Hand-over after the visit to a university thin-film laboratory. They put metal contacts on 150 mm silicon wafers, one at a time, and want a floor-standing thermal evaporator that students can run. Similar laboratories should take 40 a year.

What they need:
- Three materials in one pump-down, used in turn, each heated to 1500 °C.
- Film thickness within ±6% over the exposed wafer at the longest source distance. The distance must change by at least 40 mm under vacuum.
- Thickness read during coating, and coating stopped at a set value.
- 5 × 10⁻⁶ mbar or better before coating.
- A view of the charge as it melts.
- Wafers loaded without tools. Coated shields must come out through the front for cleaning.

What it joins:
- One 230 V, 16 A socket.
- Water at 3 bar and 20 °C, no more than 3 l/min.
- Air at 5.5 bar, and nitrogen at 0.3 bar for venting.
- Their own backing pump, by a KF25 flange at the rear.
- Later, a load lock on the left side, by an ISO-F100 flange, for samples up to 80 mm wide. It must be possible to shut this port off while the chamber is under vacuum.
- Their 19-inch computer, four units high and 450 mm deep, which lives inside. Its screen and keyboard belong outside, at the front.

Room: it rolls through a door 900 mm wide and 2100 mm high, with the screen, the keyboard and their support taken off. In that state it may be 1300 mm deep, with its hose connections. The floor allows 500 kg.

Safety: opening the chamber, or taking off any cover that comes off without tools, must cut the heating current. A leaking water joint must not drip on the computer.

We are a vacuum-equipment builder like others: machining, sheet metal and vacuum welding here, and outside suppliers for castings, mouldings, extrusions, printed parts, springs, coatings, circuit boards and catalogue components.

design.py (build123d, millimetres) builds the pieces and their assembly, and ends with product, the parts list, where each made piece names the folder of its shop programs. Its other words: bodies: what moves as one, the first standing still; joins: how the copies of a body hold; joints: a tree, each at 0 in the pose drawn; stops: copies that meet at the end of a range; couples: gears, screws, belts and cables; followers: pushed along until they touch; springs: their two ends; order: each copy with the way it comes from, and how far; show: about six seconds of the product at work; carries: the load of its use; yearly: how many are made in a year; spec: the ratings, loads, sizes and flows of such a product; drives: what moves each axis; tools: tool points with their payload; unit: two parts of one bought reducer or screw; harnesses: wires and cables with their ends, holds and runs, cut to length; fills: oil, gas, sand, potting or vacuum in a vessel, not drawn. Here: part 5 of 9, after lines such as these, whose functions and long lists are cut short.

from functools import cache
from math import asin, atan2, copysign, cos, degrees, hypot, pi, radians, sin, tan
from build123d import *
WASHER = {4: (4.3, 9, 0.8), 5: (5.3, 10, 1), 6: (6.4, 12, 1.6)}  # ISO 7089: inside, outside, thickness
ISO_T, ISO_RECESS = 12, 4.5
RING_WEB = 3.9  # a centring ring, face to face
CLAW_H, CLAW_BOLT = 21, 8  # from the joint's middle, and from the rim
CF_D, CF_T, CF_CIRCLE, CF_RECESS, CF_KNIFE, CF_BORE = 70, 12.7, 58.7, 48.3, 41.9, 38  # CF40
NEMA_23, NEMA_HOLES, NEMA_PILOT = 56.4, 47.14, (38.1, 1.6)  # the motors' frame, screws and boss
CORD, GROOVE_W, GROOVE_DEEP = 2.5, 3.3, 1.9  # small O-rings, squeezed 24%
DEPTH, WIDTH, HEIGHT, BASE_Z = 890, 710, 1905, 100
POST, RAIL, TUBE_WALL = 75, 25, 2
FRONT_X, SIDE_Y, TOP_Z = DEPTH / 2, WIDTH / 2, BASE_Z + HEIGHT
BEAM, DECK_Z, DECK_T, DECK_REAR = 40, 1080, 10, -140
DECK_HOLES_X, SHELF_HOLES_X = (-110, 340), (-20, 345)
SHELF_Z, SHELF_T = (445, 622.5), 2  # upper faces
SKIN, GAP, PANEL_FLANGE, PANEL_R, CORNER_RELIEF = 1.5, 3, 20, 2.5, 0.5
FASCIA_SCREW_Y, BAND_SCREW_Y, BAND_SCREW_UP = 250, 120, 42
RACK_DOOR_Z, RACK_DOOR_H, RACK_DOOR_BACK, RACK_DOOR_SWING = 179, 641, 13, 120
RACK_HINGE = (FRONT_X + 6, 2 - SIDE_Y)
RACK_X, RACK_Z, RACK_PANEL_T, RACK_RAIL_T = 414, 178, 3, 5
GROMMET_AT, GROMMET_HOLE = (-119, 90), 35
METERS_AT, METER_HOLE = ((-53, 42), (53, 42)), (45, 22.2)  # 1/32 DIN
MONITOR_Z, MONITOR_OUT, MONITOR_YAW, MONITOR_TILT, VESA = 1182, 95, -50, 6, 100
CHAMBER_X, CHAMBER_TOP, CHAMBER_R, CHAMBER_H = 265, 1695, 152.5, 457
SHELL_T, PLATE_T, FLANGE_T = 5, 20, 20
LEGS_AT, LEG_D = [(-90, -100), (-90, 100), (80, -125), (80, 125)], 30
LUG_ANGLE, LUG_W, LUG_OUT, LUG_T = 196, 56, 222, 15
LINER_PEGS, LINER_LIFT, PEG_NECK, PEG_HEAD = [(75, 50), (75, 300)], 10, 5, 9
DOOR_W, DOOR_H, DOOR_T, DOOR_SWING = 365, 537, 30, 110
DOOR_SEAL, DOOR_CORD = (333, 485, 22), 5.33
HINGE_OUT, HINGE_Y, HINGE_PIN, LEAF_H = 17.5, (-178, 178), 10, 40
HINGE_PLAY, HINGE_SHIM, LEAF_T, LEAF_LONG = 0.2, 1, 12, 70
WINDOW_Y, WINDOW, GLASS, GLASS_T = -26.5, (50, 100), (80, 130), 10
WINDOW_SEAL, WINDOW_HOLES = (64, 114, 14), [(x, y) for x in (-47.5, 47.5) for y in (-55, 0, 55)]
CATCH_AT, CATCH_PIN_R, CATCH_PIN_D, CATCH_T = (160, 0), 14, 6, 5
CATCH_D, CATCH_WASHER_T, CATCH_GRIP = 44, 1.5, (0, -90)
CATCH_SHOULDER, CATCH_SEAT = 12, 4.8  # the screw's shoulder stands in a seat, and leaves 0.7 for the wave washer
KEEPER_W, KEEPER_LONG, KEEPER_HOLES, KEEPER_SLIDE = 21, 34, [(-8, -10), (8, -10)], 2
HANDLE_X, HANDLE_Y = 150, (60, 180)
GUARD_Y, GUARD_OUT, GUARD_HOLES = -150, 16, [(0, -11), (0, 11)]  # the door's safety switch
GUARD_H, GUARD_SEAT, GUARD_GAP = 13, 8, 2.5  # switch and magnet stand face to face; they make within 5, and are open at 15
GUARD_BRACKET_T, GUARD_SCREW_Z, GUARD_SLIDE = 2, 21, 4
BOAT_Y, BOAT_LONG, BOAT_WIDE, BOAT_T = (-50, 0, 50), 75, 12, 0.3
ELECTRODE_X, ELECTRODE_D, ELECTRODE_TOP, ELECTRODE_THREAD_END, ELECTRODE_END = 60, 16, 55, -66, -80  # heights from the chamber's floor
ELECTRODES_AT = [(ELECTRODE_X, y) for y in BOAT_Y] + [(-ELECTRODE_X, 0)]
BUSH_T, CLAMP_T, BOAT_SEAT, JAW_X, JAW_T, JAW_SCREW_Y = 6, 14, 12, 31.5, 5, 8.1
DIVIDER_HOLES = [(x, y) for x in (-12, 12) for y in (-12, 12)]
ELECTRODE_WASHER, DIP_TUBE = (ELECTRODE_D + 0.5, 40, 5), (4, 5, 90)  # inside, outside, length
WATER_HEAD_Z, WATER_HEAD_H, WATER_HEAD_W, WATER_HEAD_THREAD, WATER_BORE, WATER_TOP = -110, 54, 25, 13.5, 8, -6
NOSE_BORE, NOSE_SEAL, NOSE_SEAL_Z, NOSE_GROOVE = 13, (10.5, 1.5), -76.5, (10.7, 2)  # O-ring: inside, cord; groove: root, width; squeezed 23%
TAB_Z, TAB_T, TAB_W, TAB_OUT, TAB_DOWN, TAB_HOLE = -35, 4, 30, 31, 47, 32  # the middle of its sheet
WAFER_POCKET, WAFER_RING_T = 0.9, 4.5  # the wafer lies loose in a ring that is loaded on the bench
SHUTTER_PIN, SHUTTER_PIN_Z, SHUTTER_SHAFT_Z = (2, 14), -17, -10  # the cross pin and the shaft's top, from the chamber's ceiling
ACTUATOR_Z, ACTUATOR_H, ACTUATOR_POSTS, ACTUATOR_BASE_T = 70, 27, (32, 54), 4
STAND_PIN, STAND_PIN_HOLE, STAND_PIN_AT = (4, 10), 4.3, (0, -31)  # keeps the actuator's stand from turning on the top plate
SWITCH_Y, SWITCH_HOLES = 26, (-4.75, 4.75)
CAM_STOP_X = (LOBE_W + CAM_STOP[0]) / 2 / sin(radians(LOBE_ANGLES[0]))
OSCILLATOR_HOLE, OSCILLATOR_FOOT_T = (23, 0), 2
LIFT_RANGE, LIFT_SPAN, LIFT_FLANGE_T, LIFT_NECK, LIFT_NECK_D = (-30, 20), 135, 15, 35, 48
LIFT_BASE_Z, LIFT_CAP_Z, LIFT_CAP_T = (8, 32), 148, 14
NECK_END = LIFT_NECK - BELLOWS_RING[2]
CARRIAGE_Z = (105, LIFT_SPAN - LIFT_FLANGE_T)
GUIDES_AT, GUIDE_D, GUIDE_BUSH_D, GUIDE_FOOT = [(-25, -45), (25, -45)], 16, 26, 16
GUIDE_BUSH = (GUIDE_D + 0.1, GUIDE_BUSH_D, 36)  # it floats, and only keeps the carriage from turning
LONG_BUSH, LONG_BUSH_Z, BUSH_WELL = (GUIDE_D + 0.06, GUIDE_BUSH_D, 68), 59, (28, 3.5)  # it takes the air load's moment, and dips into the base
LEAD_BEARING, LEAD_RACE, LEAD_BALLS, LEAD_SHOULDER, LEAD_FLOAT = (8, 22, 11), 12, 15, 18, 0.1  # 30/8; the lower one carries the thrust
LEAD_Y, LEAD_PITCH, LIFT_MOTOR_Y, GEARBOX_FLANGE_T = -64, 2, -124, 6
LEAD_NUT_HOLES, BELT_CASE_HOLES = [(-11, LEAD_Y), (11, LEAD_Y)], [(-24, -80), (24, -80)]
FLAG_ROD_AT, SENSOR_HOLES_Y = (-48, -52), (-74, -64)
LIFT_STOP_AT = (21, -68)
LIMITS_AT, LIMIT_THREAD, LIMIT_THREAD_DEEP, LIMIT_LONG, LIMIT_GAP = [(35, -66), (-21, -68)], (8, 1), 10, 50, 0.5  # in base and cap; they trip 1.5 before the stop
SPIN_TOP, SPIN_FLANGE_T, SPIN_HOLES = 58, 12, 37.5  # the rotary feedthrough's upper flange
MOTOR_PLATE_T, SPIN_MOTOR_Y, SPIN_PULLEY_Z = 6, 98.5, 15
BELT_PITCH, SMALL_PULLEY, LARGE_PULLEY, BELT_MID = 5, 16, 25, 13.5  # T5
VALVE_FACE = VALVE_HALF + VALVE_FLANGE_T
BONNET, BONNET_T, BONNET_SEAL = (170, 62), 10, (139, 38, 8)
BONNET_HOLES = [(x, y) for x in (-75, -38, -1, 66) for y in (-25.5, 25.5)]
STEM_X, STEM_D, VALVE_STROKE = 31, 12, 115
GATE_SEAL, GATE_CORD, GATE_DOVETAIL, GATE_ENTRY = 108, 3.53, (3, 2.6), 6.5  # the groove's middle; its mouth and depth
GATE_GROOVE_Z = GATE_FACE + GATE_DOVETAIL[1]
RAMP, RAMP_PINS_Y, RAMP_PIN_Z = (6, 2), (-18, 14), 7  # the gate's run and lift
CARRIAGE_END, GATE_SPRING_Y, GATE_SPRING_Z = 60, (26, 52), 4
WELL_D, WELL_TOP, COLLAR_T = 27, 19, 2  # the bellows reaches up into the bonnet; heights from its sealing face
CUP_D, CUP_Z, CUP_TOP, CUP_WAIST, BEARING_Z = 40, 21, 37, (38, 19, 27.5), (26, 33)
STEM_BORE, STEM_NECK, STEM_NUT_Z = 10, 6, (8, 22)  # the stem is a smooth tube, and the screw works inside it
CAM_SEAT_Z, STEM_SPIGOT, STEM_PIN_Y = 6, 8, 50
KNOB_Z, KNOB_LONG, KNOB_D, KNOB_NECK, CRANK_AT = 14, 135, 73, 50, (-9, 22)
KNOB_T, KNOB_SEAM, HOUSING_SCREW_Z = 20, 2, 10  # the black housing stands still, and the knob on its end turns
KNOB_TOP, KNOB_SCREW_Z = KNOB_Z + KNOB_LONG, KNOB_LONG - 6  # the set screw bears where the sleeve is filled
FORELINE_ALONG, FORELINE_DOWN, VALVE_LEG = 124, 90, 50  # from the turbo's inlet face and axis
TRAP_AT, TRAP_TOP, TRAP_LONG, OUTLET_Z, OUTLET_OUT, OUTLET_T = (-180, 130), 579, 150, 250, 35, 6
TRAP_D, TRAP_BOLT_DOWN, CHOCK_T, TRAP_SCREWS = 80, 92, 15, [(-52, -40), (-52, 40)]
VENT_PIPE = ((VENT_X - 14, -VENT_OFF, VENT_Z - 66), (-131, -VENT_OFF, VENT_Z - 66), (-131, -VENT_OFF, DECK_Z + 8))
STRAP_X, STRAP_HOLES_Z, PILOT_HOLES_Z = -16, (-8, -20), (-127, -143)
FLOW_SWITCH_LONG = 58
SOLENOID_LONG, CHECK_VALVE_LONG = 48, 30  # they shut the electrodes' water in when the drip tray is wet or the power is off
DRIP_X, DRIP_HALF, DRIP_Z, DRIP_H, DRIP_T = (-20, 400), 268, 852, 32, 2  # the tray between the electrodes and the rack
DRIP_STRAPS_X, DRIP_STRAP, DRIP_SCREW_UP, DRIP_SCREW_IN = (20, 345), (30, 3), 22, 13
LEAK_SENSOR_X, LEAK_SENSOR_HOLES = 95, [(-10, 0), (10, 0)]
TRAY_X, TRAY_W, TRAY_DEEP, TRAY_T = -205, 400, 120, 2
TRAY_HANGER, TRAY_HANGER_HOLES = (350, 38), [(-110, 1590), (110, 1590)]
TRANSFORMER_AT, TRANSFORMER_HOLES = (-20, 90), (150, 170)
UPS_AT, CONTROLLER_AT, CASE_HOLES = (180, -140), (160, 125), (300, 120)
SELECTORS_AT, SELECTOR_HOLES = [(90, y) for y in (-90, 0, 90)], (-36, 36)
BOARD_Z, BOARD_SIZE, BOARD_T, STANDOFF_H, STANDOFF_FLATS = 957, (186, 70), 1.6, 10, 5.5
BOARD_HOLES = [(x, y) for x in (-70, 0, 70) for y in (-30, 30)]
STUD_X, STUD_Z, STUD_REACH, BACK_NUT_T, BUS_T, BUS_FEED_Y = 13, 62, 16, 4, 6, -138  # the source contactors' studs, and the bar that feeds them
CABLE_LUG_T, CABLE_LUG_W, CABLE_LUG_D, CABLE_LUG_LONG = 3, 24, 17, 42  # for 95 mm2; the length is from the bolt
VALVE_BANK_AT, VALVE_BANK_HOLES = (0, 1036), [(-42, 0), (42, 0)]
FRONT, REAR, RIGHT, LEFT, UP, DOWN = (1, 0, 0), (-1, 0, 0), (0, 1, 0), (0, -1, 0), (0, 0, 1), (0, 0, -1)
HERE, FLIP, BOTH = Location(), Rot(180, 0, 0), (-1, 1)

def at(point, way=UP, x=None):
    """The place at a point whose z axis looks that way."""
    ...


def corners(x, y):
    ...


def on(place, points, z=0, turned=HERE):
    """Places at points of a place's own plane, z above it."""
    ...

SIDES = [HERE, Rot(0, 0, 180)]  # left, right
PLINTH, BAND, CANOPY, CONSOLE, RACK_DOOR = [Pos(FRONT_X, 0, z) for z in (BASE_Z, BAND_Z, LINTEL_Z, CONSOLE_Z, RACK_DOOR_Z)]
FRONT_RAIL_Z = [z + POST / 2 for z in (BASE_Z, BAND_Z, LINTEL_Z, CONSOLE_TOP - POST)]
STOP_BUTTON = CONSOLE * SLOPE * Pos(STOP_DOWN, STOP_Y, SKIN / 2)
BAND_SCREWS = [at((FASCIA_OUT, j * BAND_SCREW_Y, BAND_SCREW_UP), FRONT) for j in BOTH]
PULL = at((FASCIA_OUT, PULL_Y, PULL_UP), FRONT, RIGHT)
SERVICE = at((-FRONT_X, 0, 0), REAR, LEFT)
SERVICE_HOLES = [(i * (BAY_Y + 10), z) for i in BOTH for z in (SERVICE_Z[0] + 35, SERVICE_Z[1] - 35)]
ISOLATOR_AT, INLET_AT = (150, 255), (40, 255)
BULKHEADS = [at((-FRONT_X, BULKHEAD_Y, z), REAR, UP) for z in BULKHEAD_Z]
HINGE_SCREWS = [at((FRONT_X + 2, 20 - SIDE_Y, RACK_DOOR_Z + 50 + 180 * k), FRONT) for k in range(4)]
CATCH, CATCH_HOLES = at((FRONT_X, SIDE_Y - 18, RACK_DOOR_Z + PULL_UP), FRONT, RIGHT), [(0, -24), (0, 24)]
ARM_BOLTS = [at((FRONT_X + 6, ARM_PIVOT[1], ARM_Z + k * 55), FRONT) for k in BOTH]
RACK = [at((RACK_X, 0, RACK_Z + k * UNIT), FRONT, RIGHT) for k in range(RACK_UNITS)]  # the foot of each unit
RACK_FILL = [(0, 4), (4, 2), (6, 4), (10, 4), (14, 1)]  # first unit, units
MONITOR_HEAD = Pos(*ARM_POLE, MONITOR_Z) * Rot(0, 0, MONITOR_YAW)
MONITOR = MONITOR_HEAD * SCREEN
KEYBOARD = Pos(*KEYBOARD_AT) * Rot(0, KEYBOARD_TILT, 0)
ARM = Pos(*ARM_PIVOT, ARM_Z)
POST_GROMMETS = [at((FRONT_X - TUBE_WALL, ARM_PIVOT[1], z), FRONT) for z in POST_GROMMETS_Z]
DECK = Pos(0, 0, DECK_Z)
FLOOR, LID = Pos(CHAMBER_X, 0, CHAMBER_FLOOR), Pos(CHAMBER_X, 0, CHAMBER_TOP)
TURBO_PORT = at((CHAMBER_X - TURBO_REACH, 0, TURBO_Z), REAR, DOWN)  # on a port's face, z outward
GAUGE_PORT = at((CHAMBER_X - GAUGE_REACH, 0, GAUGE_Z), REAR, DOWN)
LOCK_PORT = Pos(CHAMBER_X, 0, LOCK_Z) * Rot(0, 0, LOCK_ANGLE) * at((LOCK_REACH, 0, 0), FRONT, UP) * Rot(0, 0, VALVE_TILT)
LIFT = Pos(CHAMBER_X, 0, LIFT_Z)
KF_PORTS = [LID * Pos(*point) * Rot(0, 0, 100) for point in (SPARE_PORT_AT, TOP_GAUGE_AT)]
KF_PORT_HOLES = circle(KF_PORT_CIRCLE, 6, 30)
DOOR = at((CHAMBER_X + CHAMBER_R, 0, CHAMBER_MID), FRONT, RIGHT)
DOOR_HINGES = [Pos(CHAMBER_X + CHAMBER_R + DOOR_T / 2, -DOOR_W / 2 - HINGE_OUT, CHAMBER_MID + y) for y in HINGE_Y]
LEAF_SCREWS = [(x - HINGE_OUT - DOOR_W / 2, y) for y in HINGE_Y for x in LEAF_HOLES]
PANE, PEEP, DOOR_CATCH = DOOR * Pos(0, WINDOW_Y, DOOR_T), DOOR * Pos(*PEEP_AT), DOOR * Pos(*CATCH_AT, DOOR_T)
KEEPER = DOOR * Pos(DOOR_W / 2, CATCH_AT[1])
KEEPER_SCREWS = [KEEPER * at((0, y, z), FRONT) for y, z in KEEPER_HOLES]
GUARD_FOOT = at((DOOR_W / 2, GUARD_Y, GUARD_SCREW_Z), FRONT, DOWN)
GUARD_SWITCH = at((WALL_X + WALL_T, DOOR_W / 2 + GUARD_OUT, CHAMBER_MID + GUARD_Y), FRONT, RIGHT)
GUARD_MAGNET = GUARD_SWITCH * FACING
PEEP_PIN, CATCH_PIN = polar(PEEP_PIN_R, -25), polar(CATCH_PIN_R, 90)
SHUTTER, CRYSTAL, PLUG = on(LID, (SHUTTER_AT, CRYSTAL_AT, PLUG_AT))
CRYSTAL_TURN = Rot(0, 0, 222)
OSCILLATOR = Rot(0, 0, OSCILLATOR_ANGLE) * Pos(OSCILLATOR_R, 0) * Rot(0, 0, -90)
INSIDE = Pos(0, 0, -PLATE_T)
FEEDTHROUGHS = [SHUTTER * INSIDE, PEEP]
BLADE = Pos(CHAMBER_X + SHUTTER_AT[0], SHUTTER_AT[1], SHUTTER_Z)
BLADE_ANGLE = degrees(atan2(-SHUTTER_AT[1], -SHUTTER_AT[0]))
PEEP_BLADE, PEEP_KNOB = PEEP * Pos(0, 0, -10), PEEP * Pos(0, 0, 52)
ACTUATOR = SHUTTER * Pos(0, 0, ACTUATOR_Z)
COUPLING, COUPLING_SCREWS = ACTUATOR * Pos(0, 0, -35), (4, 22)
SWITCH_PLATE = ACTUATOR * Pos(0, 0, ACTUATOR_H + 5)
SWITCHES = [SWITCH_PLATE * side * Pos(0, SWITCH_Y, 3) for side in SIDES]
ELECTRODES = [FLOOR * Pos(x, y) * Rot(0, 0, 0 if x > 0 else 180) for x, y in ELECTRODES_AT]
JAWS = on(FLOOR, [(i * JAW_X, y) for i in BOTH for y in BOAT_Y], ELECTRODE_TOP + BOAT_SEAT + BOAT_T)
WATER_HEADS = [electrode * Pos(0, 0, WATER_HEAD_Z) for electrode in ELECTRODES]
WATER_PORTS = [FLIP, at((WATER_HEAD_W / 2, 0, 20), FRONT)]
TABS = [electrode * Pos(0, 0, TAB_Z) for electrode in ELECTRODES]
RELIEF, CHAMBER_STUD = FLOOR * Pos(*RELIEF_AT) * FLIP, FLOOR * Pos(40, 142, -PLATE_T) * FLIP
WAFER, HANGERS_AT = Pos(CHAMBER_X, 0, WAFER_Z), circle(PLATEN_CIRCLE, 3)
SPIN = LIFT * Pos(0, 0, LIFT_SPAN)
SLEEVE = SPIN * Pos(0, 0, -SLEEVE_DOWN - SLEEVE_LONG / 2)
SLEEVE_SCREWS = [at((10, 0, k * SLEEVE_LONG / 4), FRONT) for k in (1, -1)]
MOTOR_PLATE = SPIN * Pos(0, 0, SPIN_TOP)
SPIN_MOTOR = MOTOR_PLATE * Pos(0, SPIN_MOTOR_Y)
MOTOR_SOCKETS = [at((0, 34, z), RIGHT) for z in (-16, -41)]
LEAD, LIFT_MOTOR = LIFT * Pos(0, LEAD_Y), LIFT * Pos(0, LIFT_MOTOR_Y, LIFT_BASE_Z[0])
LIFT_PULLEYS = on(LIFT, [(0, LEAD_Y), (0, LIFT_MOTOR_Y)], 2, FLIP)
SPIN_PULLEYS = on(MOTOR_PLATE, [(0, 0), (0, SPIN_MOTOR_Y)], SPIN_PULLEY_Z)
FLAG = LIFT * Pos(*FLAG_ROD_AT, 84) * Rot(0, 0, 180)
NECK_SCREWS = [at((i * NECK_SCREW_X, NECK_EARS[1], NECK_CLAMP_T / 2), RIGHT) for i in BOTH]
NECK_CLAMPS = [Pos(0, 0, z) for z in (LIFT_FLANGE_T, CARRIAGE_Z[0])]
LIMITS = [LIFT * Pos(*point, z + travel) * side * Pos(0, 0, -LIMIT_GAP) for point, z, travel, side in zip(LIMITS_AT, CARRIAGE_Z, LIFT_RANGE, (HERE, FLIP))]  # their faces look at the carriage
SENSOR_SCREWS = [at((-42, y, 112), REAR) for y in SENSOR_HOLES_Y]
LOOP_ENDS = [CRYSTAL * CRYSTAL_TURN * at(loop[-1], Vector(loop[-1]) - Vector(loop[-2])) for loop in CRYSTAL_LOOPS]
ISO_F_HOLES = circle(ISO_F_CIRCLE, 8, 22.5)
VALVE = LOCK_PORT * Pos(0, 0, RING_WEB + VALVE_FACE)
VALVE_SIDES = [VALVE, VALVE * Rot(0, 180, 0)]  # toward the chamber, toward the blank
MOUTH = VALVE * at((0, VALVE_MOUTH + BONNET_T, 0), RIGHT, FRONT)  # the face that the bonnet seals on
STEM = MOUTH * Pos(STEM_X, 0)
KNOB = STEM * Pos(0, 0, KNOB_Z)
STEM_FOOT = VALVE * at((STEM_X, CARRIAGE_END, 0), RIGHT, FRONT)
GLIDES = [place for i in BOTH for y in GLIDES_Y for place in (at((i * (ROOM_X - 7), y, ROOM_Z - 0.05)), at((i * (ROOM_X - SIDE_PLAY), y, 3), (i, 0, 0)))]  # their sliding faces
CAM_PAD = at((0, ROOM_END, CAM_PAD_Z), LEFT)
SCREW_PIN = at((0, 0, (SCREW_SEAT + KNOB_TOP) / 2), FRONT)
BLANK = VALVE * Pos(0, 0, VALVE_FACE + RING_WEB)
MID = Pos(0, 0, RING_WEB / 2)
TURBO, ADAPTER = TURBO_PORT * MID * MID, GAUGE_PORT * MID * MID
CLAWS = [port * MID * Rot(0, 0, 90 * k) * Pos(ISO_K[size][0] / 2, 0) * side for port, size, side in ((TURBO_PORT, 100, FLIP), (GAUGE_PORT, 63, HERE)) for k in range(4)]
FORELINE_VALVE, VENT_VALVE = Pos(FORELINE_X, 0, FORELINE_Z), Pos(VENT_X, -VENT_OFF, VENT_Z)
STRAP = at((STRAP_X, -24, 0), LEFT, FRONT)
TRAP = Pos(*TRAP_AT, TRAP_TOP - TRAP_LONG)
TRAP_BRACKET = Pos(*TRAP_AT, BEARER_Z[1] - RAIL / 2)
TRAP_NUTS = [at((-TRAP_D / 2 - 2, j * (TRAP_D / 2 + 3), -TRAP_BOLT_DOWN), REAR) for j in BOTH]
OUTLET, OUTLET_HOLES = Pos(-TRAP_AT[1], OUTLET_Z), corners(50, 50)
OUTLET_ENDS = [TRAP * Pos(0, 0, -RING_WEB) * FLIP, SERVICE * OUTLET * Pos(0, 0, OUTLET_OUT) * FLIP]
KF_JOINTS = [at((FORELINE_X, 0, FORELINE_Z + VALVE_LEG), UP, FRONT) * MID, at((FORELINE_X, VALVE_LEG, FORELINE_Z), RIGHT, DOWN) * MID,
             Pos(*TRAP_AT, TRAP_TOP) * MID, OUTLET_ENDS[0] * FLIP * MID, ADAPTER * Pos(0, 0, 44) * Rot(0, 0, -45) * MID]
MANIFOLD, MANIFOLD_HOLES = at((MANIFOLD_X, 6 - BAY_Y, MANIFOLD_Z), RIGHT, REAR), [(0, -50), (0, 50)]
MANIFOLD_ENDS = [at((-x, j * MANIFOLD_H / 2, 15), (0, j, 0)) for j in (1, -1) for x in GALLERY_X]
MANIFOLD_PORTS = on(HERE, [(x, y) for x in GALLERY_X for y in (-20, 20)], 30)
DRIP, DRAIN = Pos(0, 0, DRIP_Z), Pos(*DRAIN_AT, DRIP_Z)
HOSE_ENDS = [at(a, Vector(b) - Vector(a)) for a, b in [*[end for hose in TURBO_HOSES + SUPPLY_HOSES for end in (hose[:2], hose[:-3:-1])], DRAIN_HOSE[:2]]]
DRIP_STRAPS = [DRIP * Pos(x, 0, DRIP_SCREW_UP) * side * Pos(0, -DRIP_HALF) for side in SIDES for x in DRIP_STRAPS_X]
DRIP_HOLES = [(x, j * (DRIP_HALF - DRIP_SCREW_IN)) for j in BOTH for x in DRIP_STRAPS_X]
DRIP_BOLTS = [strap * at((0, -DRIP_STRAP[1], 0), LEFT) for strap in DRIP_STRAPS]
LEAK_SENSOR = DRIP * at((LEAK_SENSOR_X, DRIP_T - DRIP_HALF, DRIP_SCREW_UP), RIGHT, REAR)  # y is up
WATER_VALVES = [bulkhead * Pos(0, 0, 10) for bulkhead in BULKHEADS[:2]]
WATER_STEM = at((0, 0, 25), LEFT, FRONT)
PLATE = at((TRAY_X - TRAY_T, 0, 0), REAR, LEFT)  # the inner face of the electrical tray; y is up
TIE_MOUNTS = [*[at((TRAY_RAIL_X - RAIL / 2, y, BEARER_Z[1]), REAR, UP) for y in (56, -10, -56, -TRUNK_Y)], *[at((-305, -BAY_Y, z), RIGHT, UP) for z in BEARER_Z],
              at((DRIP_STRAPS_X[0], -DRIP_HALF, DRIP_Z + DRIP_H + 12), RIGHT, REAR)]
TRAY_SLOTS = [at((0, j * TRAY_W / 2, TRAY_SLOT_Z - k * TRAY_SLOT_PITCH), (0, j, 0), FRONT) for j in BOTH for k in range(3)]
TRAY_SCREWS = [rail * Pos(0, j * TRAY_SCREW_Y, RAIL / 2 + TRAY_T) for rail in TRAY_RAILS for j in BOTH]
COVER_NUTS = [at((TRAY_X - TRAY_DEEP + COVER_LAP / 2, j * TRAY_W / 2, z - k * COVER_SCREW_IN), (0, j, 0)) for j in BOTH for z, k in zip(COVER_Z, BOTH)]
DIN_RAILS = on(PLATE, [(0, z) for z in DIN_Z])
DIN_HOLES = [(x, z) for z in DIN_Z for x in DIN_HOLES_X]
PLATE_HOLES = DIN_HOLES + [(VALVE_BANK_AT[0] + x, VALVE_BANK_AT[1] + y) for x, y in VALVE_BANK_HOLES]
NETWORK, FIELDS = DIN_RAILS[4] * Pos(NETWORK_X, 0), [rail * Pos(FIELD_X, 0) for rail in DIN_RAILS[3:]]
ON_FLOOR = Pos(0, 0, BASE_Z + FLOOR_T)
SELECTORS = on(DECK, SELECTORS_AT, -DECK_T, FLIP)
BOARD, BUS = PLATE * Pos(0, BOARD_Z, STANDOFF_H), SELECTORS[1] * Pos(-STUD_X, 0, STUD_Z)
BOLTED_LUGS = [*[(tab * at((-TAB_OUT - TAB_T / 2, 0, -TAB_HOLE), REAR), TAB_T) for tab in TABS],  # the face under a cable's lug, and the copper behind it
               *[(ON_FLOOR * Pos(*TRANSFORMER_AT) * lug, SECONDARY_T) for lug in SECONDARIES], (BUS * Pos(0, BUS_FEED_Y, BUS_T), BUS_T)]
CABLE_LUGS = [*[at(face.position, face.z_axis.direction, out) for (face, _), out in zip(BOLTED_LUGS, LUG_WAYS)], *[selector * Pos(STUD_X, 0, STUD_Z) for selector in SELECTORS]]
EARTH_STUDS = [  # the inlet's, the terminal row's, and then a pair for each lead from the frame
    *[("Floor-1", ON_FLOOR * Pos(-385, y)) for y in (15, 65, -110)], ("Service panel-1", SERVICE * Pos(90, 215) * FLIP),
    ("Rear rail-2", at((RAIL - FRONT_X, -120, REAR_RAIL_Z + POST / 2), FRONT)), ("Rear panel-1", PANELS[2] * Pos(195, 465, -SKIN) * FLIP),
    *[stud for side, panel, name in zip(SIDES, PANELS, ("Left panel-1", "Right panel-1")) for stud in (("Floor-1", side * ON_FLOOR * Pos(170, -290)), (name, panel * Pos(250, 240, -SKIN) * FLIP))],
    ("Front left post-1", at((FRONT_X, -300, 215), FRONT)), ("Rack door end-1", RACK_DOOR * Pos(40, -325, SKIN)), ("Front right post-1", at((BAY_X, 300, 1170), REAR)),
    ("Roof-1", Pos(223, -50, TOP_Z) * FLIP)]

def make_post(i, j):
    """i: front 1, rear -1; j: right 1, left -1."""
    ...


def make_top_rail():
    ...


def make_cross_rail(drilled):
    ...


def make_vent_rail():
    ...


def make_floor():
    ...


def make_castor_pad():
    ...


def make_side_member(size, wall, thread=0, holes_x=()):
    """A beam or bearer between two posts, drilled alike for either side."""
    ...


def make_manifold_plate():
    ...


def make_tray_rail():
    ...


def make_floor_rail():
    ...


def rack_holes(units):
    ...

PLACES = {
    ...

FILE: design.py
    "Service screw": on(SERVICE, SERVICE_HOLES, 2),
    "Fascia wrap": [PLINTH, CANOPY],
    "Band wrap": [BAND],
    "Fascia lid": [PLINTH, BAND, CANOPY],
    "Fascia floor": [PLINTH, CANOPY, CONSOLE],
    "Band floor": [BAND],
    "Console face": [CONSOLE],
    "Left console cheek": [CONSOLE],
    "Right console cheek": [CONSOLE],
    "Fascia nut": [at((FRONT_X + SKIN, j * FASCIA_SCREW_Y, z), FRONT) for z in FRONT_RAIL_Z for j in BOTH],
    "Fascia screw": [at((FRONT_X - TUBE_WALL, j * FASCIA_SCREW_Y, z), REAR) for z in FRONT_RAIL_Z for j in BOTH],
    "Band nut": [BAND * screw * Pos(0, 0, -SKIN) * FLIP for screw in BAND_SCREWS],
    "Band screw": [BAND * screw for screw in BAND_SCREWS],
    "Stop button body": [STOP_BUTTON],
    "Stop button head": [STOP_BUTTON],
    "Stop button contacts": [STOP_BUTTON],
    "Switch nut": [STOP_BUTTON * Pos(0, 0, -SKIN) * FLIP, SERVICE * Pos(*ISOLATOR_AT) * FLIP],
    "Rack door": [RACK_DOOR],
    "Rack door end": [RACK_DOOR, RACK_DOOR * Pos(0, 0, RACK_DOOR_H - SKIN)],
    "Door pull": [RACK_DOOR * PULL],
    "Rack hinge fixed leaf": [Pos(*RACK_HINGE, RACK_DOOR_Z)],
    "Rack hinge moving leaf": [Pos(*RACK_HINGE, RACK_DOOR_Z)],
    "Rack hinge screw": HINGE_SCREWS,
    "Magnetic catch": [CATCH],
    "Catch screw": on(CATCH, CATCH_HOLES, 3),
    "Blank panel": [RACK[0]],
    "Meter panel": [RACK[4]],
    "Cable panel": [RACK[6]],
    "Filler panel": [RACK[14]],
    "Rack screw": [screw for first, units in RACK_FILL for screw in on(RACK[first], rack_holes(units), RACK_PANEL_T)],
    "Grommet": [RACK[6] * Pos(*GROMMET_AT)],
    "Post grommet": POST_GROMMETS,
    "Tie mount": TIE_MOUNTS,
    "Temperature controller": on(RACK[4], METERS_AT, RACK_PANEL_T),
    "Controller retainer": on(RACK[4], METERS_AT),
    "Computer": [RACK[10]],
    "Computer status plate": [RACK[10] * Pos(0, 0, 8)],
    "Computer thumb screw": [RACK[10] * Pos(-100, 148, 8)],
    "Arm bracket": [ARM],
    "Swing arm": [ARM],
    "Monitor head": [MONITOR_HEAD],
    "Arm sleeve": [bolt * Pos(0, 0, -POST - 6) for bolt in ARM_BOLTS],
    "Arm bolt": ARM_BOLTS,
    "Arm nut": [bolt * Pos(0, 0, -POST - 6) * FLIP for bolt in ARM_BOLTS],
    "Monitor": [MONITOR],
    "Monitor screen": [MONITOR],
    "Monitor screw": on(MONITOR, corners(VESA, VESA), -53, FLIP),
    "Keyboard": [KEYBOARD],
    "Chamber shell": [FLOOR],
    "Top plate": [LID],
    "Bottom plate": [FLOOR],
    "Door flange": [DOOR],
    "Lifting lug": [LID * Rot(0, 0, LUG_ANGLE)],
    "Turbo tube": [TURBO_PORT * FLIP],
    "Lock tube": [LOCK_PORT * FLIP],
    "Gauge tube": [GAUGE_PORT * FLIP],
    "Top tube": [LIFT * FLIP],
    "Turbo flange": [TURBO_PORT * FLIP],
    "Gauge flange": [GAUGE_PORT * FLIP],
    "Lock flange": [LOCK_PORT * FLIP],
    "Top flange": [LIFT * FLIP],
    "Chamber leg": on(DECK * Pos(CHAMBER_X, 0), LEGS_AT),
    "Leg screw": on(DECK * Pos(CHAMBER_X, 0), LEGS_AT, -DECK_T, FLIP),
    "Liner peg": [FLOOR * at((x, j * CHAMBER_R, z), (0, -j, 0)) for j in BOTH for x, z in LINER_PEGS],
    "Left liner": [FLOOR],
    "Right liner": [FLOOR],
    "Chamber door": [DOOR],
    "Guard nut": on(GUARD_SWITCH, GUARD_HOLES),
    "Door switch": [GUARD_SWITCH],
    "Door magnet": [GUARD_MAGNET],
    "Guard screw": on(GUARD_SWITCH, GUARD_HOLES, GUARD_SEAT) + on(GUARD_MAGNET, GUARD_HOLES, GUARD_SEAT),
    "Magnet bracket": [DOOR * GUARD_FOOT],
    "Bracket washer": on(DOOR * GUARD_FOOT, GUARD_HOLES, GUARD_BRACKET_T) + on(GUARD_MAGNET, GUARD_HOLES, -GUARD_BRACKET_T, FLIP),
    "Bracket screw": on(DOOR * GUARD_FOOT, GUARD_HOLES, GUARD_BRACKET_T + WASHER[4][2]),
    "Bracket nut": on(GUARD_MAGNET, GUARD_HOLES, -GUARD_BRACKET_T - WASHER[4][2], FLIP),
    "Door seal": [DOOR * Pos(0, 0, 4.1 - DOOR_CORD / 2)],
    "Hinge block": DOOR_HINGES,
    "Hinge leaf": DOOR_HINGES,
    "Hinge shim": on(DOOR, [(-DOOR_W / 2 - HINGE_OUT, y) for y in HINGE_Y], DOOR_T),
    "Hinge bush": [hinge * Pos(0, 0, -LEAF_H / 2) for hinge in DOOR_HINGES],
    "Hinge pin": [hinge * Pos(0, 0, -30) for hinge in DOOR_HINGES],
    "Leaf screw": on(DOOR, LEAF_SCREWS, DOOR_T + HINGE_SHIM + LEAF_T),
    "Latch keeper": [KEEPER],
    "Keeper washer": [screw * Pos(0, 0, KEEPER_W) for screw in KEEPER_SCREWS],
    "Keeper screw": [screw * Pos(0, 0, KEEPER_W + WASHER[6][2]) for screw in KEEPER_SCREWS],
    "Door latch": [DOOR_CATCH * Pos(0, 0, CATCH_WASHER_T)],
    "Latch grip": [DOOR_CATCH * Pos(*CATCH_GRIP, CATCH_WASHER_T + CATCH_T)],
    "Latch washer": [DOOR_CATCH],
    "Latch spring washer": [DOOR_CATCH * Pos(0, 0, CATCH_WASHER_T + CATCH_T)],
    "Latch screw": [DOOR_CATCH * Pos(0, 0, -CATCH_SEAT)],
    "Latch stop pin": [DOOR_CATCH * Pos(*CATCH_PIN, -10)],
    "Door handle": [DOOR * Pos(HANDLE_X, 0, DOOR_T)],
    "Handle screw": on(DOOR, [(HANDLE_X, y) for y in HANDLE_Y], DOOR_T + 8),
    "Window seal": [PANE * Pos(0, 0, CORD / 2 - GROOVE_DEEP)],
    "Window glass": [PANE],
    "Window pad": [PANE * Pos(0, 0, GLASS_T)],
    "Window frame": [PANE],
    "Window screw": on(PANE, WINDOW_HOLES, GLASS_T + 5),
    "Window feedthrough": [PEEP],
    "Window spindle": [PEEP],
    "Window knob": [PEEP_KNOB],
    "Window knob screw": [PEEP_KNOB * at((8, 0, 7), FRONT)],
    "Window feedthrough seal": [PEEP * Pos(0, 0, CORD / 2 - GROOVE_DEEP)],
    "Window feedthrough nut": [PEEP * Pos(0, 0, DOOR_T)],
    "Window stop pin": [PEEP * Pos(*PEEP_PIN, -12) * Rot(0, 0, 65)],
    "Window blade": [PEEP_BLADE],
    "Window hub": [PEEP_BLADE * FLIP],
    "Window hub screw": [PEEP_BLADE * at((7.5, 0, -6), FRONT)],
    "Electrode": ELECTRODES,
    "Electrode bush": ELECTRODES,
    "Electrode washer": [electrode * INSIDE * FLIP for electrode in ELECTRODES],
    "Bush seal": [electrode * Pos(0, 0, CORD / 2 - GROOVE_DEEP) for electrode in ELECTRODES],
    "Electrode seal": [electrode * Pos(0, 0, BUSH_T + CORD / 2 - GROOVE_DEEP) for electrode in ELECTRODES],
    "Electrode nut": [electrode * INSIDE * Pos(0, 0, -ELECTRODE_WASHER[2]) * FLIP for electrode in ELECTRODES],
    "Cable tab": TABS,
    "Tab nut": [tab * Pos(0, 0, -TAB_T / 2) * FLIP for tab in TABS],
    "Water head": WATER_HEADS,
    "Head nut": [head * Pos(0, 0, WATER_HEAD_H) for head in WATER_HEADS],
    "Head seal": [electrode * Pos(0, 0, NOSE_SEAL_Z) for electrode in ELECTRODES],
    "Dip tube": [head * Pos(0, 0, 8) for head in WATER_HEADS],
    "Head fitting": [head * port for head in WATER_HEADS for port in WATER_PORTS],
    "Boat clamp": [electrode * Pos(0, 0, ELECTRODE_TOP) for electrode in ELECTRODES[:3]],
    "Common bar": [ELECTRODES[3] * Pos(0, 0, ELECTRODE_TOP)],
    "Clamp screw": on(FLOOR, ELECTRODES_AT, ELECTRODE_TOP + CLAMP_T),
    "Boat": on(FLOOR, [(0, y) for y in BOAT_Y], ELECTRODE_TOP + BOAT_SEAT),
    "Boat jaw": JAWS,
    "Jaw screw": [jaw * Pos(0, j * JAW_SCREW_Y, JAW_T) for jaw in JAWS for j in BOTH],
    "Divider": [FLOOR * side for side in SIDES],
    "Divider screw": on(FLOOR, DIVIDER_HOLES, 1),
    "Port plug": [PLUG * INSIDE],
    "Relief valve": [RELIEF],
    "Crystal sensor": [CRYSTAL * INSIDE * CRYSTAL_TURN],
    "Crystal oscillator": [LID * OSCILLATOR],
    "Oscillator screw": [LID * OSCILLATOR * Pos(*OSCILLATOR_HOLE, OSCILLATOR_FOOT_T)],
    "Baseplate seal": [place * Pos(0, 0, CORD / 2 - GROOVE_DEEP) for place in (SHUTTER * INSIDE, CRYSTAL * INSIDE, PLUG * INSIDE, RELIEF)],
    "Baseplate nut": [SHUTTER * Pos(0, 0, ACTUATOR_BASE_T), CRYSTAL, PLUG, RELIEF * Pos(0, 0, PLATE_T)],
    "Crystal feed tube": [CRYSTAL * CRYSTAL_TURN],
    "Crystal return tube": [CRYSTAL * CRYSTAL_TURN],
    "Loop union": LOOP_ENDS,
    "Port ring": [port * Pos(0, 0, RING_WEB / 2) for port in KF_PORTS],
    "Port seal": [port * Pos(0, 0, RING_WEB / 2) for port in KF_PORTS],
    "Spare port blank": [KF_PORTS[0] * Pos(0, 0, RING_WEB)],
    "Wide range gauge": [KF_PORTS[1] * Pos(0, 0, RING_WEB)],
    "Port clamp": [port * side for port in KF_PORTS for side in SIDES],
    "Port screw": [screw for port in KF_PORTS for screw in on(port, KF_PORT_HOLES, 12)],
    "Shutter feedthrough": FEEDTHROUGHS[:1],
    "Shutter spindle": FEEDTHROUGHS[:1],
    "Shutter shaft": [BLADE],
    "Shutter pin": [FEEDTHROUGHS[0] * at((-SHUTTER_PIN[1] / 2, 0, SHUTTER_PIN_Z), FRONT)],
    "Shutter hub": [BLADE * Pos(0, 0, 1)],
    "Shutter blade": [BLADE * Rot(0, 0, BLADE_ANGLE)],
    "Shutter set screw": [BLADE * at((7.5, 0, 7), FRONT), SWITCH_PLATE * at((7.5, 0, 18), FRONT)],
    "Actuator base": [SHUTTER],
    "Stand pin": [SHUTTER * Pos(*STAND_PIN_AT, ACTUATOR_BASE_T - STAND_PIN[1])],
    "Actuator post": on(SHUTTER, corners(*ACTUATOR_POSTS)),
    "Post screw": on(SHUTTER, corners(*ACTUATOR_POSTS), 0.1, FLIP),
    "Shutter coupling": [COUPLING],
    "Coupling screw": [COUPLING * at((7.5, 0, z), FRONT) for z in COUPLING_SCREWS],
    "Actuator body": [ACTUATOR],
    "Actuator shaft": [ACTUATOR],
    "Switch plate": [SWITCH_PLATE],
    "Actuator screw": on(SWITCH_PLATE, corners(*ACTUATOR_POSTS), 3),

    "Shutter sensor": SWITCHES,
    "Shutter sensor screw": [switch * Pos(x, 0, 12) for switch in SWITCHES for x in SWITCH_HOLES],
    "Shutter cam": [SWITCH_PLATE * Pos(0, 0, 4)],
    "Cam stop pin": [ACTUATOR * Pos(CAM_STOP_X, 0, ACTUATOR_H) * Rot(0, 0, 90)],
    "Lower lift flange": [LIFT],
    "Upper lift flange": [SPIN * FLIP],
    "Lift bellows": [LIFT * Pos(0, 0, LIFT_NECK)],
    "Bellows ring": [LIFT * Pos(0, 0, NECK_END), SPIN * Pos(0, 0, -LIFT_NECK)],
    "Lower gasket": [LIFT],
    "Upper gasket": [SPIN],
    "Lower flange bolt": [LIFT * Rot(0, 0, 60 * k) * Pos(CF_CIRCLE / 2, 0, -CF_T) * FLIP for k in range(6)],
    "Upper flange bolt": [SPIN * Rot(0, 0, 60 * k) * Pos(CF_CIRCLE / 2, 0, CF_T) for k in range(6)],
    "Lift base": [LIFT],
    "Lift carriage": [LIFT],
    "Neck clamp": [LIFT * clamp for clamp in NECK_CLAMPS],
    "Neck clamp screw": [LIFT * clamp * screw for clamp in NECK_CLAMPS for screw in NECK_SCREWS],
    "Guide post": on(LIFT, GUIDES_AT),
    "Guide screw": on(LIFT, GUIDES_AT, LIFT_BASE_Z[0] + 0.1, FLIP),
    "Guide bush": on(LIFT, GUIDES_AT[:1], CARRIAGE_Z[1] - GUIDE_BUSH[2]),
    "Long guide bush": on(LIFT, GUIDES_AT[1:], LONG_BUSH_Z),
    "Lift cap": [LIFT * Pos(0, 0, LIFT_CAP_Z)],
    "Pinch guard": [LIFT * Pos(0, 0, LIFT_CAP_Z + LIFT_CAP_T)],
    "Cap screw": on(LIFT, GUIDES_AT, LIFT_CAP_Z + LIFT_CAP_T + SKIN),
    "Lead screw": [LEAD],
    "Lead nut": [LEAD * Pos(0, 0, CARRIAGE_Z[0])],
    "Lead nut screw": on(LIFT, LEAD_NUT_HOLES, CARRIAGE_Z[0] - 4, FLIP),
    "Lead bearing outer": [LEAD * Pos(0, 0, z) for z in (LIFT_BASE_Z[1] - LEAD_BEARING[2], LIFT_CAP_Z)],
    "Lead bearing inner": [LEAD * Pos(0, 0, z) for z in (LIFT_BASE_Z[1] - LEAD_BEARING[2], LIFT_CAP_Z)],
    "Belt case": [LIFT * Pos(0, 0, LIFT_BASE_Z[0])],
    "Belt case screw": on(LIFT, BELT_CASE_HOLES, LIFT_BASE_Z[1]),
    "Lift motor": [LIFT_MOTOR],
    "Lift motor shaft": [LIFT_MOTOR * FLIP],
    "Lift motor screw": on(LIFT_MOTOR, corners(NEMA_HOLES, NEMA_HOLES), GEARBOX_FLANGE_T),
    "Lead pulley": LIFT_PULLEYS[:1],
    "Lead pulley screw": [LIFT_PULLEYS[0] * at((9, 0, 3), FRONT)],
    "Lift motor pulley": LIFT_PULLEYS[1:],
    "Lift pulley screw": [LIFT_PULLEYS[1] * at((9, 0, 3), FRONT)],
    "Lift belt": [LIFT_PULLEYS[0] * Pos(0, 0, BELT_MID)],
    "Flag rod": [LIFT * Pos(*FLAG_ROD_AT, LIFT_BASE_Z[1] - 10)],
    "Flag collar": [FLAG],
    "Flag screw": [FLAG * at((5, 0, 6), FRONT)],
    "Lift stop": [LIFT * Pos(*LIFT_STOP_AT)],
    "Lift stop nut": [LIFT * Pos(*LIFT_STOP_AT, CARRIAGE_Z[1])],
    "Lift sensor": [LIFT],
    "Lift sensor screw": [LIFT * screw * Pos(0, 0, 2) for screw in SENSOR_SCREWS],
    "Limit switch": LIMITS,
    "Limit switch nut": [LIFT * Pos(*point, z) for point, z in zip(LIMITS_AT, (LIFT_BASE_Z[1], LIFT_CAP_Z + LIFT_CAP_T + SKIN))],
    "Spin feedthrough": [SPIN],
    "Spin spindle": [SPIN],
    "Motor plate": [MOTOR_PLATE],
    "Motor plate screw": on(MOTOR_PLATE, corners(SPIN_HOLES, SPIN_HOLES), -SPIN_FLANGE_T, FLIP) + on(SPIN_MOTOR, corners(NEMA_HOLES, NEMA_HOLES), MOTOR_PLATE_T),
    "Spin motor": [SPIN_MOTOR],
    "Spin motor shaft": [SPIN_MOTOR],
    "Motor plug": [SPIN_MOTOR * socket for socket in MOTOR_SOCKETS],
    "Spin pulley": SPIN_PULLEYS[:1],
    "Spin pulley screw": [SPIN_PULLEYS[0] * at((10, 0, 3), FRONT)],
    "Spin motor pulley": SPIN_PULLEYS[1:],
    "Motor pulley screw": [SPIN_PULLEYS[1] * at((9, 0, 3), FRONT)],
    "Spin belt": [SPIN_PULLEYS[0] * Pos(0, 0, BELT_MID)],
    "Shaft sleeve": [SLEEVE],
    "Platen shaft": [WAFER],
    "Platen": [WAFER],
    "Platen set screw": [SLEEVE * screw * Pos(0, 0, out) for screw, out in zip(SLEEVE_SCREWS, (2, 3))] + [WAFER * at((13, 0, 17), FRONT)],
    "Wafer ring": [WAFER],
    "Wafer": [WAFER],
    "Wafer ring screw": on(WAFER, HANGERS_AT, WAFER_POCKET),
    "Valve half": VALVE_SIDES,
    "Valve flange": [side * Pos(0, 0, -VALVE_FACE) for side in VALVE_SIDES],
    "Valve mouth": [MOUTH],
    "Bonnet": [MOUTH],
    "Bonnet seal": [MOUTH * Pos(0, 0, GROOVE_DEEP - CORD / 2)],
    "Bonnet bolt": on(MOUTH, BONNET_HOLES, BONNET_T),
    "Gate": [VALVE],
    "Gate cam": [VALVE],
    "Gate screw": [VALVE * Pos(0, 0, CAM_SEAT_Z)],
    "Gate seal": [VALVE * Pos(0, 0, GATE_GROOVE_Z - GATE_CORD / 2)],
    "Gate carriage": [VALVE],
    "Glide": [VALVE * glide for glide in (*GLIDES, CAM_PAD)],
    "Ramp pin": [VALVE * at((-20, y, RAMP_PIN_Z), FRONT) for y in RAMP_PINS_Y],
    "Gate spring": [VALVE * at((0, GATE_SPRING_Y[0], GATE_SPRING_Z), RIGHT)],
    "Valve stem": [STEM_FOOT * Pos(0, 0, STEM_NECK)],
    "Stem collar": [STEM_FOOT],
    "Stem pin": [VALVE * Pos(STEM_X, STEM_PIN_Y, -5.4)],
    "Valve bellows": [STEM * Pos(0, 0, WELL_TOP) * FLIP],
    "Stem nut": [STEM],
    "Valve screw": [STEM],
    "Drive sleeve": [STEM],
    "Sleeve pin": [STEM * SCREW_PIN * Pos(0, 0, -8)],
    "Sleeve circlip": [STEM * Pos(0, 0, BEARING_Z[1])],
    "Bearing cup": [STEM],
    "Knob bearing outer": [STEM * Pos(0, 0, BEARING_Z[0])],
    "Knob bearing inner": [STEM * Pos(0, 0, BEARING_Z[0])],
    "Knob circlip": [STEM * Pos(0, 0, BEARING_Z[1])],
    "Valve housing": [KNOB],
    "Housing screw": [KNOB * at((0, -KNOB_NECK / 2, HOUSING_SCREW_Z), LEFT)],
    "Valve knob": [KNOB],
    "Knob screw": [KNOB * at((0, 33, KNOB_SCREW_Z), RIGHT)],
    "Crank pin": [KNOB * Pos(*CRANK_AT, KNOB_LONG)],
    "Blank flange": [BLANK],
    "Valve washer": on(LOCK_PORT, ISO_F_HOLES, -ISO_T, FLIP) + on(BLANK, ISO_F_HOLES, ISO_T),
    "Valve bolt": on(LOCK_PORT, ISO_F_HOLES, -ISO_T - 1.6, FLIP) + on(BLANK, ISO_F_HOLES, ISO_T + 1.6),
    "Large ring": [LOCK_PORT * MID, BLANK * FLIP * MID],
    "Large seal": [LOCK_PORT * MID, BLANK * FLIP * MID],
    "Turbo ring": [TURBO_PORT * MID],
    "Turbo outer ring": [TURBO_PORT * MID],
    "Turbo seal": [TURBO_PORT * MID],
    "Turbo case": [TURBO],
    "Turbo foot": [TURBO],
    "Turbo rotor": [TURBO],
    "Claw": CLAWS,
    "Tapped claw": [claw * FLIP for claw in CLAWS],
    "Claw bolt": [claw * Pos(CLAW_BOLT, 0, CLAW_H) for claw in CLAWS],
    "Gauge ring": [GAUGE_PORT * MID],
    "Gauge outer ring": [GAUGE_PORT * MID],
    "Gauge seal": [GAUGE_PORT * MID],
    "Gauge adapter": [ADAPTER],
    "Pirani gauge": [ADAPTER * Pos(0, 0, 44 + RING_WEB)],
    "Foreline valve": [FORELINE_VALVE],
    "Pilot strap": [FORELINE_VALVE * STRAP],
    "Pilot valve": [FORELINE_VALVE * STRAP * Pos(0, 0, 2)],
    "Strap screw": on(FORELINE_VALVE * STRAP, [(0, z) for z in STRAP_HOLES_Z], 2) + on(FORELINE_VALVE * STRAP, [(0, z) for z in PILOT_HOLES_Z], 0, FLIP),
    "Vent valve": [VENT_VALVE],
    "Vent pipe": [HERE],
    "Deck union": [DECK * Pos(*VENT_PIPE[-1][:2], -DECK_T) * FLIP],
    "Gas bulkhead": BULKHEADS[2:],
    "Union nut": [DECK * Pos(*VENT_PIPE[-1][:2])] + [place * Pos(0, 0, -POST) * FLIP for place in BULKHEADS[2:]],
    "Foreline hose": [FORELINE_VALVE * Pos(0, VALVE_LEG + RING_WEB)],
    "Foreline trap": [TRAP],
    "Trap bracket": [TRAP_BRACKET],
    "Trap chock": [TRAP_BRACKET * Pos(0, 0, -TRAP_BOLT_DOWN) * side for side in (HERE, FLIP)],
    "Trap screw": on(TRAP_BRACKET, TRAP_SCREWS, -2, FLIP),
    "Trap bolt": [TRAP_BRACKET],
    "Trap nut": [TRAP_BRACKET * nut for nut in TRAP_NUTS],
    "Outlet pipe": [Pos(*TRAP_AT, OUTLET_Z)],
    "Outlet stub": OUTLET_ENDS,
    "Outlet plate": [SERVICE * OUTLET],
    "Outlet screw": on(SERVICE * OUTLET, OUTLET_HOLES, 2),
    "Small ring": KF_JOINTS,
    "Small seal": KF_JOINTS,
    "Hinged clamp": KF_JOINTS,
    "Clamp half": KF_JOINTS,
    "Water bulkhead": BULKHEADS[:2],
    "Bulkhead nut": [place * Pos(0, 0, -POST) * FLIP for place in BULKHEADS[:2]] + [SERVICE * Pos(*INLET_AT) * FLIP],
    "Water valve": WATER_VALVES,
    "Water handle": [valve * WATER_STEM for valve in WATER_VALVES],
    "Outer hose tail": [valve * Pos(0, 0, 50) for valve in WATER_VALVES],
    "Feed hose stub": [WATER_VALVES[0] * Pos(0, 0, 86)],
    "Return hose stub": [WATER_VALVES[1] * Pos(0, 0, 86)],
    "Manifold": [MANIFOLD],
    "Manifold screw": on(MANIFOLD, MANIFOLD_HOLES, 30),
    "Manifold tail": [MANIFOLD * MANIFOLD_ENDS[k] for k in (0, 2, 3)],
    "Orifice tail": [MANIFOLD * MANIFOLD_ENDS[1]],
    "Manifold fitting": [MANIFOLD * port * Pos(0, 0, z) for port, z in zip(MANIFOLD_PORTS, (SOLENOID_LONG, 0, FLOW_SWITCH_LONG + CHECK_VALVE_LONG, 0))],
    "Flow switch": [MANIFOLD * MANIFOLD_PORTS[2]],
    "Water solenoid": [MANIFOLD * MANIFOLD_PORTS[0]],
    "Check valve": [MANIFOLD * MANIFOLD_PORTS[2] * Pos(0, 0, FLOW_SWITCH_LONG)],
    "Turbo return hose": [HERE],
    "Turbo feed hose": [HERE],
    "Main return hose": [HERE],
    "Main feed hose": [HERE],
    "Hose clip": HOSE_ENDS,
    "Drip tray": [DRIP],
    "Drip tray end": on(DRIP, [(DRIP_X[0] - DRIP_T, 0), (DRIP_X[1], 0)]),
    "Drain spigot": [DRAIN],
    "Drain hose": [HERE],
    "Drip strap": DRIP_STRAPS,
    "Drip screw": on(DECK, DRIP_HOLES, -DECK_T - DRIP_STRAP[1], FLIP) + DRIP_BOLTS,
    "Drip nut": [bolt * FLIP * Pos(0, 0, DRIP_STRAP[1] + DRIP_T) for bolt in DRIP_BOLTS],
    "Leak sensor": [LEAK_SENSOR],
    "Leak sensor screw": on(LEAK_SENSOR, LEAK_SENSOR_HOLES, -DRIP_T, FLIP),
    "Transformer": [ON_FLOOR * Pos(*TRANSFORMER_AT)],
    "Transformer bolt": on(ON_FLOOR * Pos(*TRANSFORMER_AT), corners(*TRANSFORMER_HOLES), 3),
    "Transformer nut": on(Pos(*TRANSFORMER_AT), corners(*TRANSFORMER_HOLES), BASE_Z, FLIP),
    "Backup supply": [ON_FLOOR * Pos(*UPS_AT)],
    "Backup supply screw": on(Pos(*UPS_AT), corners(*CASE_HOLES), BASE_Z, FLIP),
    "Power controller": [Pos(*CONTROLLER_AT, SHELF_Z[0])],
    "Controller screw": on(Pos(*CONTROLLER_AT), corners(*CASE_HOLES), SHELF_Z[0] - SHELF_T, FLIP),
    "Source contactor": SELECTORS,
    "Contactor stud": [selector * Pos(i * STUD_X, 0, STUD_Z) for i in BOTH for selector in SELECTORS],
    "Contactor screw": [selector * Pos(x, 0, 4) for selector in SELECTORS for x in SELECTOR_HOLES],
    "Back nut": [selector * Pos(i * STUD_X, 0, STUD_Z - BACK_NUT_T) for i in BOTH for selector in SELECTORS],
    "Bus bar": [BUS],
    "Stud nut": [selector * Pos(i * STUD_X, 0, STUD_Z + t) for i, t in zip(BOTH, (BUS_T, CABLE_LUG_T)) for selector in SELECTORS],
    "Lug bolt": [face * Pos(0, 0, -t) * FLIP for face, t in BOLTED_LUGS],
    "Cable lug": CABLE_LUGS,
    "Lug nut": [face * Pos(0, 0, CABLE_LUG_T) for face, _ in BOLTED_LUGS],
    "Earth stud": [place for _, place in EARTH_STUDS],
    "Chamber earth stud": [CHAMBER_STUD],
    "Earth nut": [place * Pos(0, 0, 2) for place in [*[place for _, place in EARTH_STUDS], CHAMBER_STUD]],
    "Electrical tray": [HERE],
    "Tray screw": TRAY_SCREWS,
    "Tray nut": on(PLATE, PLATE_HOLES, -TRAY_T, FLIP),
    "Tray hanger": [HERE],
    "Hanger screw": on(PLATE, TRAY_HANGER_HOLES, TRAY_T),
    "Hanger nut": on(PLATE, TRAY_HANGER_HOLES, -TRAY_T, FLIP),
    "Mains cover": [HERE],
    "Cover nut": COVER_NUTS,
    "Cover screw": [nut * Pos(0, 0, TRAY_T) for nut in COVER_NUTS],
    "Slot trim": TRAY_SLOTS,
    "Mounting rail": DIN_RAILS,
    "Rail screw": on(PLATE, DIN_HOLES, 1),
    "Terminal row": [DIN_RAILS[0]],
    "Breaker": on(DIN_RAILS[1], [(x, 0) for x in (-68, -32, 4)]),
    "Main contactor": [DIN_RAILS[1] * Pos(47, 0)],
    "Rail supply": [DIN_RAILS[1] * Pos(116, 0)],
    "Logic controller": [DIN_RAILS[2] * Pos(-66, 0)],
    "Deposition monitor": [DIN_RAILS[2] * Pos(30, 0)],
    "Safety relay": [DIN_RAILS[2] * Pos(-140, 0)],
    "Network switch": [NETWORK],
    "Field module": FIELDS,
    "Valve bank": [PLATE * Pos(*VALVE_BANK_AT)],
    "Valve bank screw": on(PLATE * Pos(*VALVE_BANK_AT), VALVE_BANK_HOLES, 20),
    "Interlock board": [BOARD],
    "Board standoff": on(BOARD, BOARD_HOLES, -STANDOFF_H),
    "Board screw": on(BOARD, BOARD_HOLES, -STANDOFF_H - TRAY_T, FLIP) + on(BOARD, BOARD_HOLES, BOARD_T),
    "Isolator": [SERVICE * Pos(*ISOLATOR_AT)],
    "Isolator contacts": [SERVICE * Pos(*ISOLATOR_AT)],
    "Isolator knob": [SERVICE * Pos(*ISOLATOR_AT)],
    "Mains gland": [SERVICE * Pos(*INLET_AT, 2)],
}

# A stock part that has several uses is one line of the parts list.
SHARED = {
    "M5x16 button screw": ("Wall screw", "Shelf screw", "Roof screw", "Service screw", "Trap screw"),
    "M5x12 button screw": ("Angle screw", "Drip screw", "Hanger screw"),
    "M5x10 button screw": ("Shield screw", "Rack screw", "Outlet screw", "Backup supply screw", "Controller screw"),
    "M4x10 button screw": ("Fan screw", "Monitor screw", "Leak sensor screw", "Rail screw"),
    "M8x25 cap screw": ("Leg screw", "Clamp screw"),
    "M6x25 cap screw": ("Deck screw", "Leaf screw", "Cap screw"),
    "M5x35 cap screw": ("Belt case screw", "Manifold screw"),
    "M4x16 cap screw": ("Guard screw", "Jaw screw", "Lift motor screw"),
    "M4x12 cap screw": ("Pad screw", "Bracket screw"),
    "M6x25 flange bolt": ("Lower flange bolt", "Upper flange bolt"),
    "M4x5 set screw": ("Window knob screw", "Window hub screw", "Shutter set screw", "Coupling screw"),
    "M4x6 set screw": ("Lead pulley screw", "Lift pulley screw", "Spin pulley screw", "Motor pulley screw"),
    "M16 thin nut": ("Electrode nut", "Tab nut", "Head nut"),
    "M8 nut": ("Arm nut", "Transformer nut", "Stud nut", "Lug nut"),
    "M6 nut": ("Lift stop nut", "Trap nut"),
    "M5 nut": ("Angle nut", "Drip nut", "Hanger nut"),
    "M4 nut": ("Bracket nut", "Tray nut"),
    "M6 clinch nut": ("Fascia nut", "Band nut"),
    "M4 rivet nut": ("Catch nut", "Guard nut", "Cover nut"),
    "CF40 gasket": ("Lower gasket", "Upper gasket"),
    "Valve spring pin": ("Stem pin", "Sleeve pin"),
}
PLACES.update({name: [place for use in uses for place in PLACES[use]] for name, uses in SHARED.items()})
LISTED_AS = {copy: f"{name}-{n}" for name, uses in SHARED.items() for n, copy in enumerate((f"{use}-{k + 1}" for use in uses for k in range(len(PLACES[use]))), 1)}

if __name__ == "__main__":
    assembly = Compound(children=[
        *[place * make_post(1, -1) for place in PLACES["Front left post"]],  # Front left post
        *[place * make_post(1, 1) for place in PLACES["Front right post"]],  # Front right post
        *[place * make_post(-1, -1) for place in PLACES["Rear left post"]],  # Rear left post
        *[place * make_post(-1, 1) for place in PLACES["Rear right post"]],  # Rear right post
        *[place * make_top_rail() for place in PLACES["Top rail"]],  # Top rail
        *[place * make_cross_rail(True) for place in PLACES["Front rail"]],  # Front rail
        *[place * make_cross_rail(False) for place in PLACES["Rear rail"]],  # Rear rail
        *[place * make_vent_rail() for place in PLACES["Vent rail"]],  # Vent rail
        *[place * make_floor() for place in PLACES["Floor"]],  # Floor
        *[place * make_floor_rail() for place in PLACES["Floor rail"]],  # Floor rail
        *[place * make_castor_pad() for place in PLACES["Castor pad"]],  # Castor pad
        *[place * make_side_member(BEAM, 3, 6, DECK_HOLES_X) for place in PLACES["Deck beam"]],  # Deck beam
        *[place * make_side_member(RAIL, TUBE_WALL, 5, SHELF_HOLES_X) for place in PLACES["Shelf bearer"]],  # Shelf bearer
        *[place * make_side_member(RAIL, TUBE_WALL) for place in PLACES["Tie rail"]],  # Tie rail
        *[place * make_manifold_plate() for place in PLACES["Manifold plate"]],  # Manifold plate
        *[place * make_tray_rail() for place in PLACES["Tray rail"]],  # Tray rail
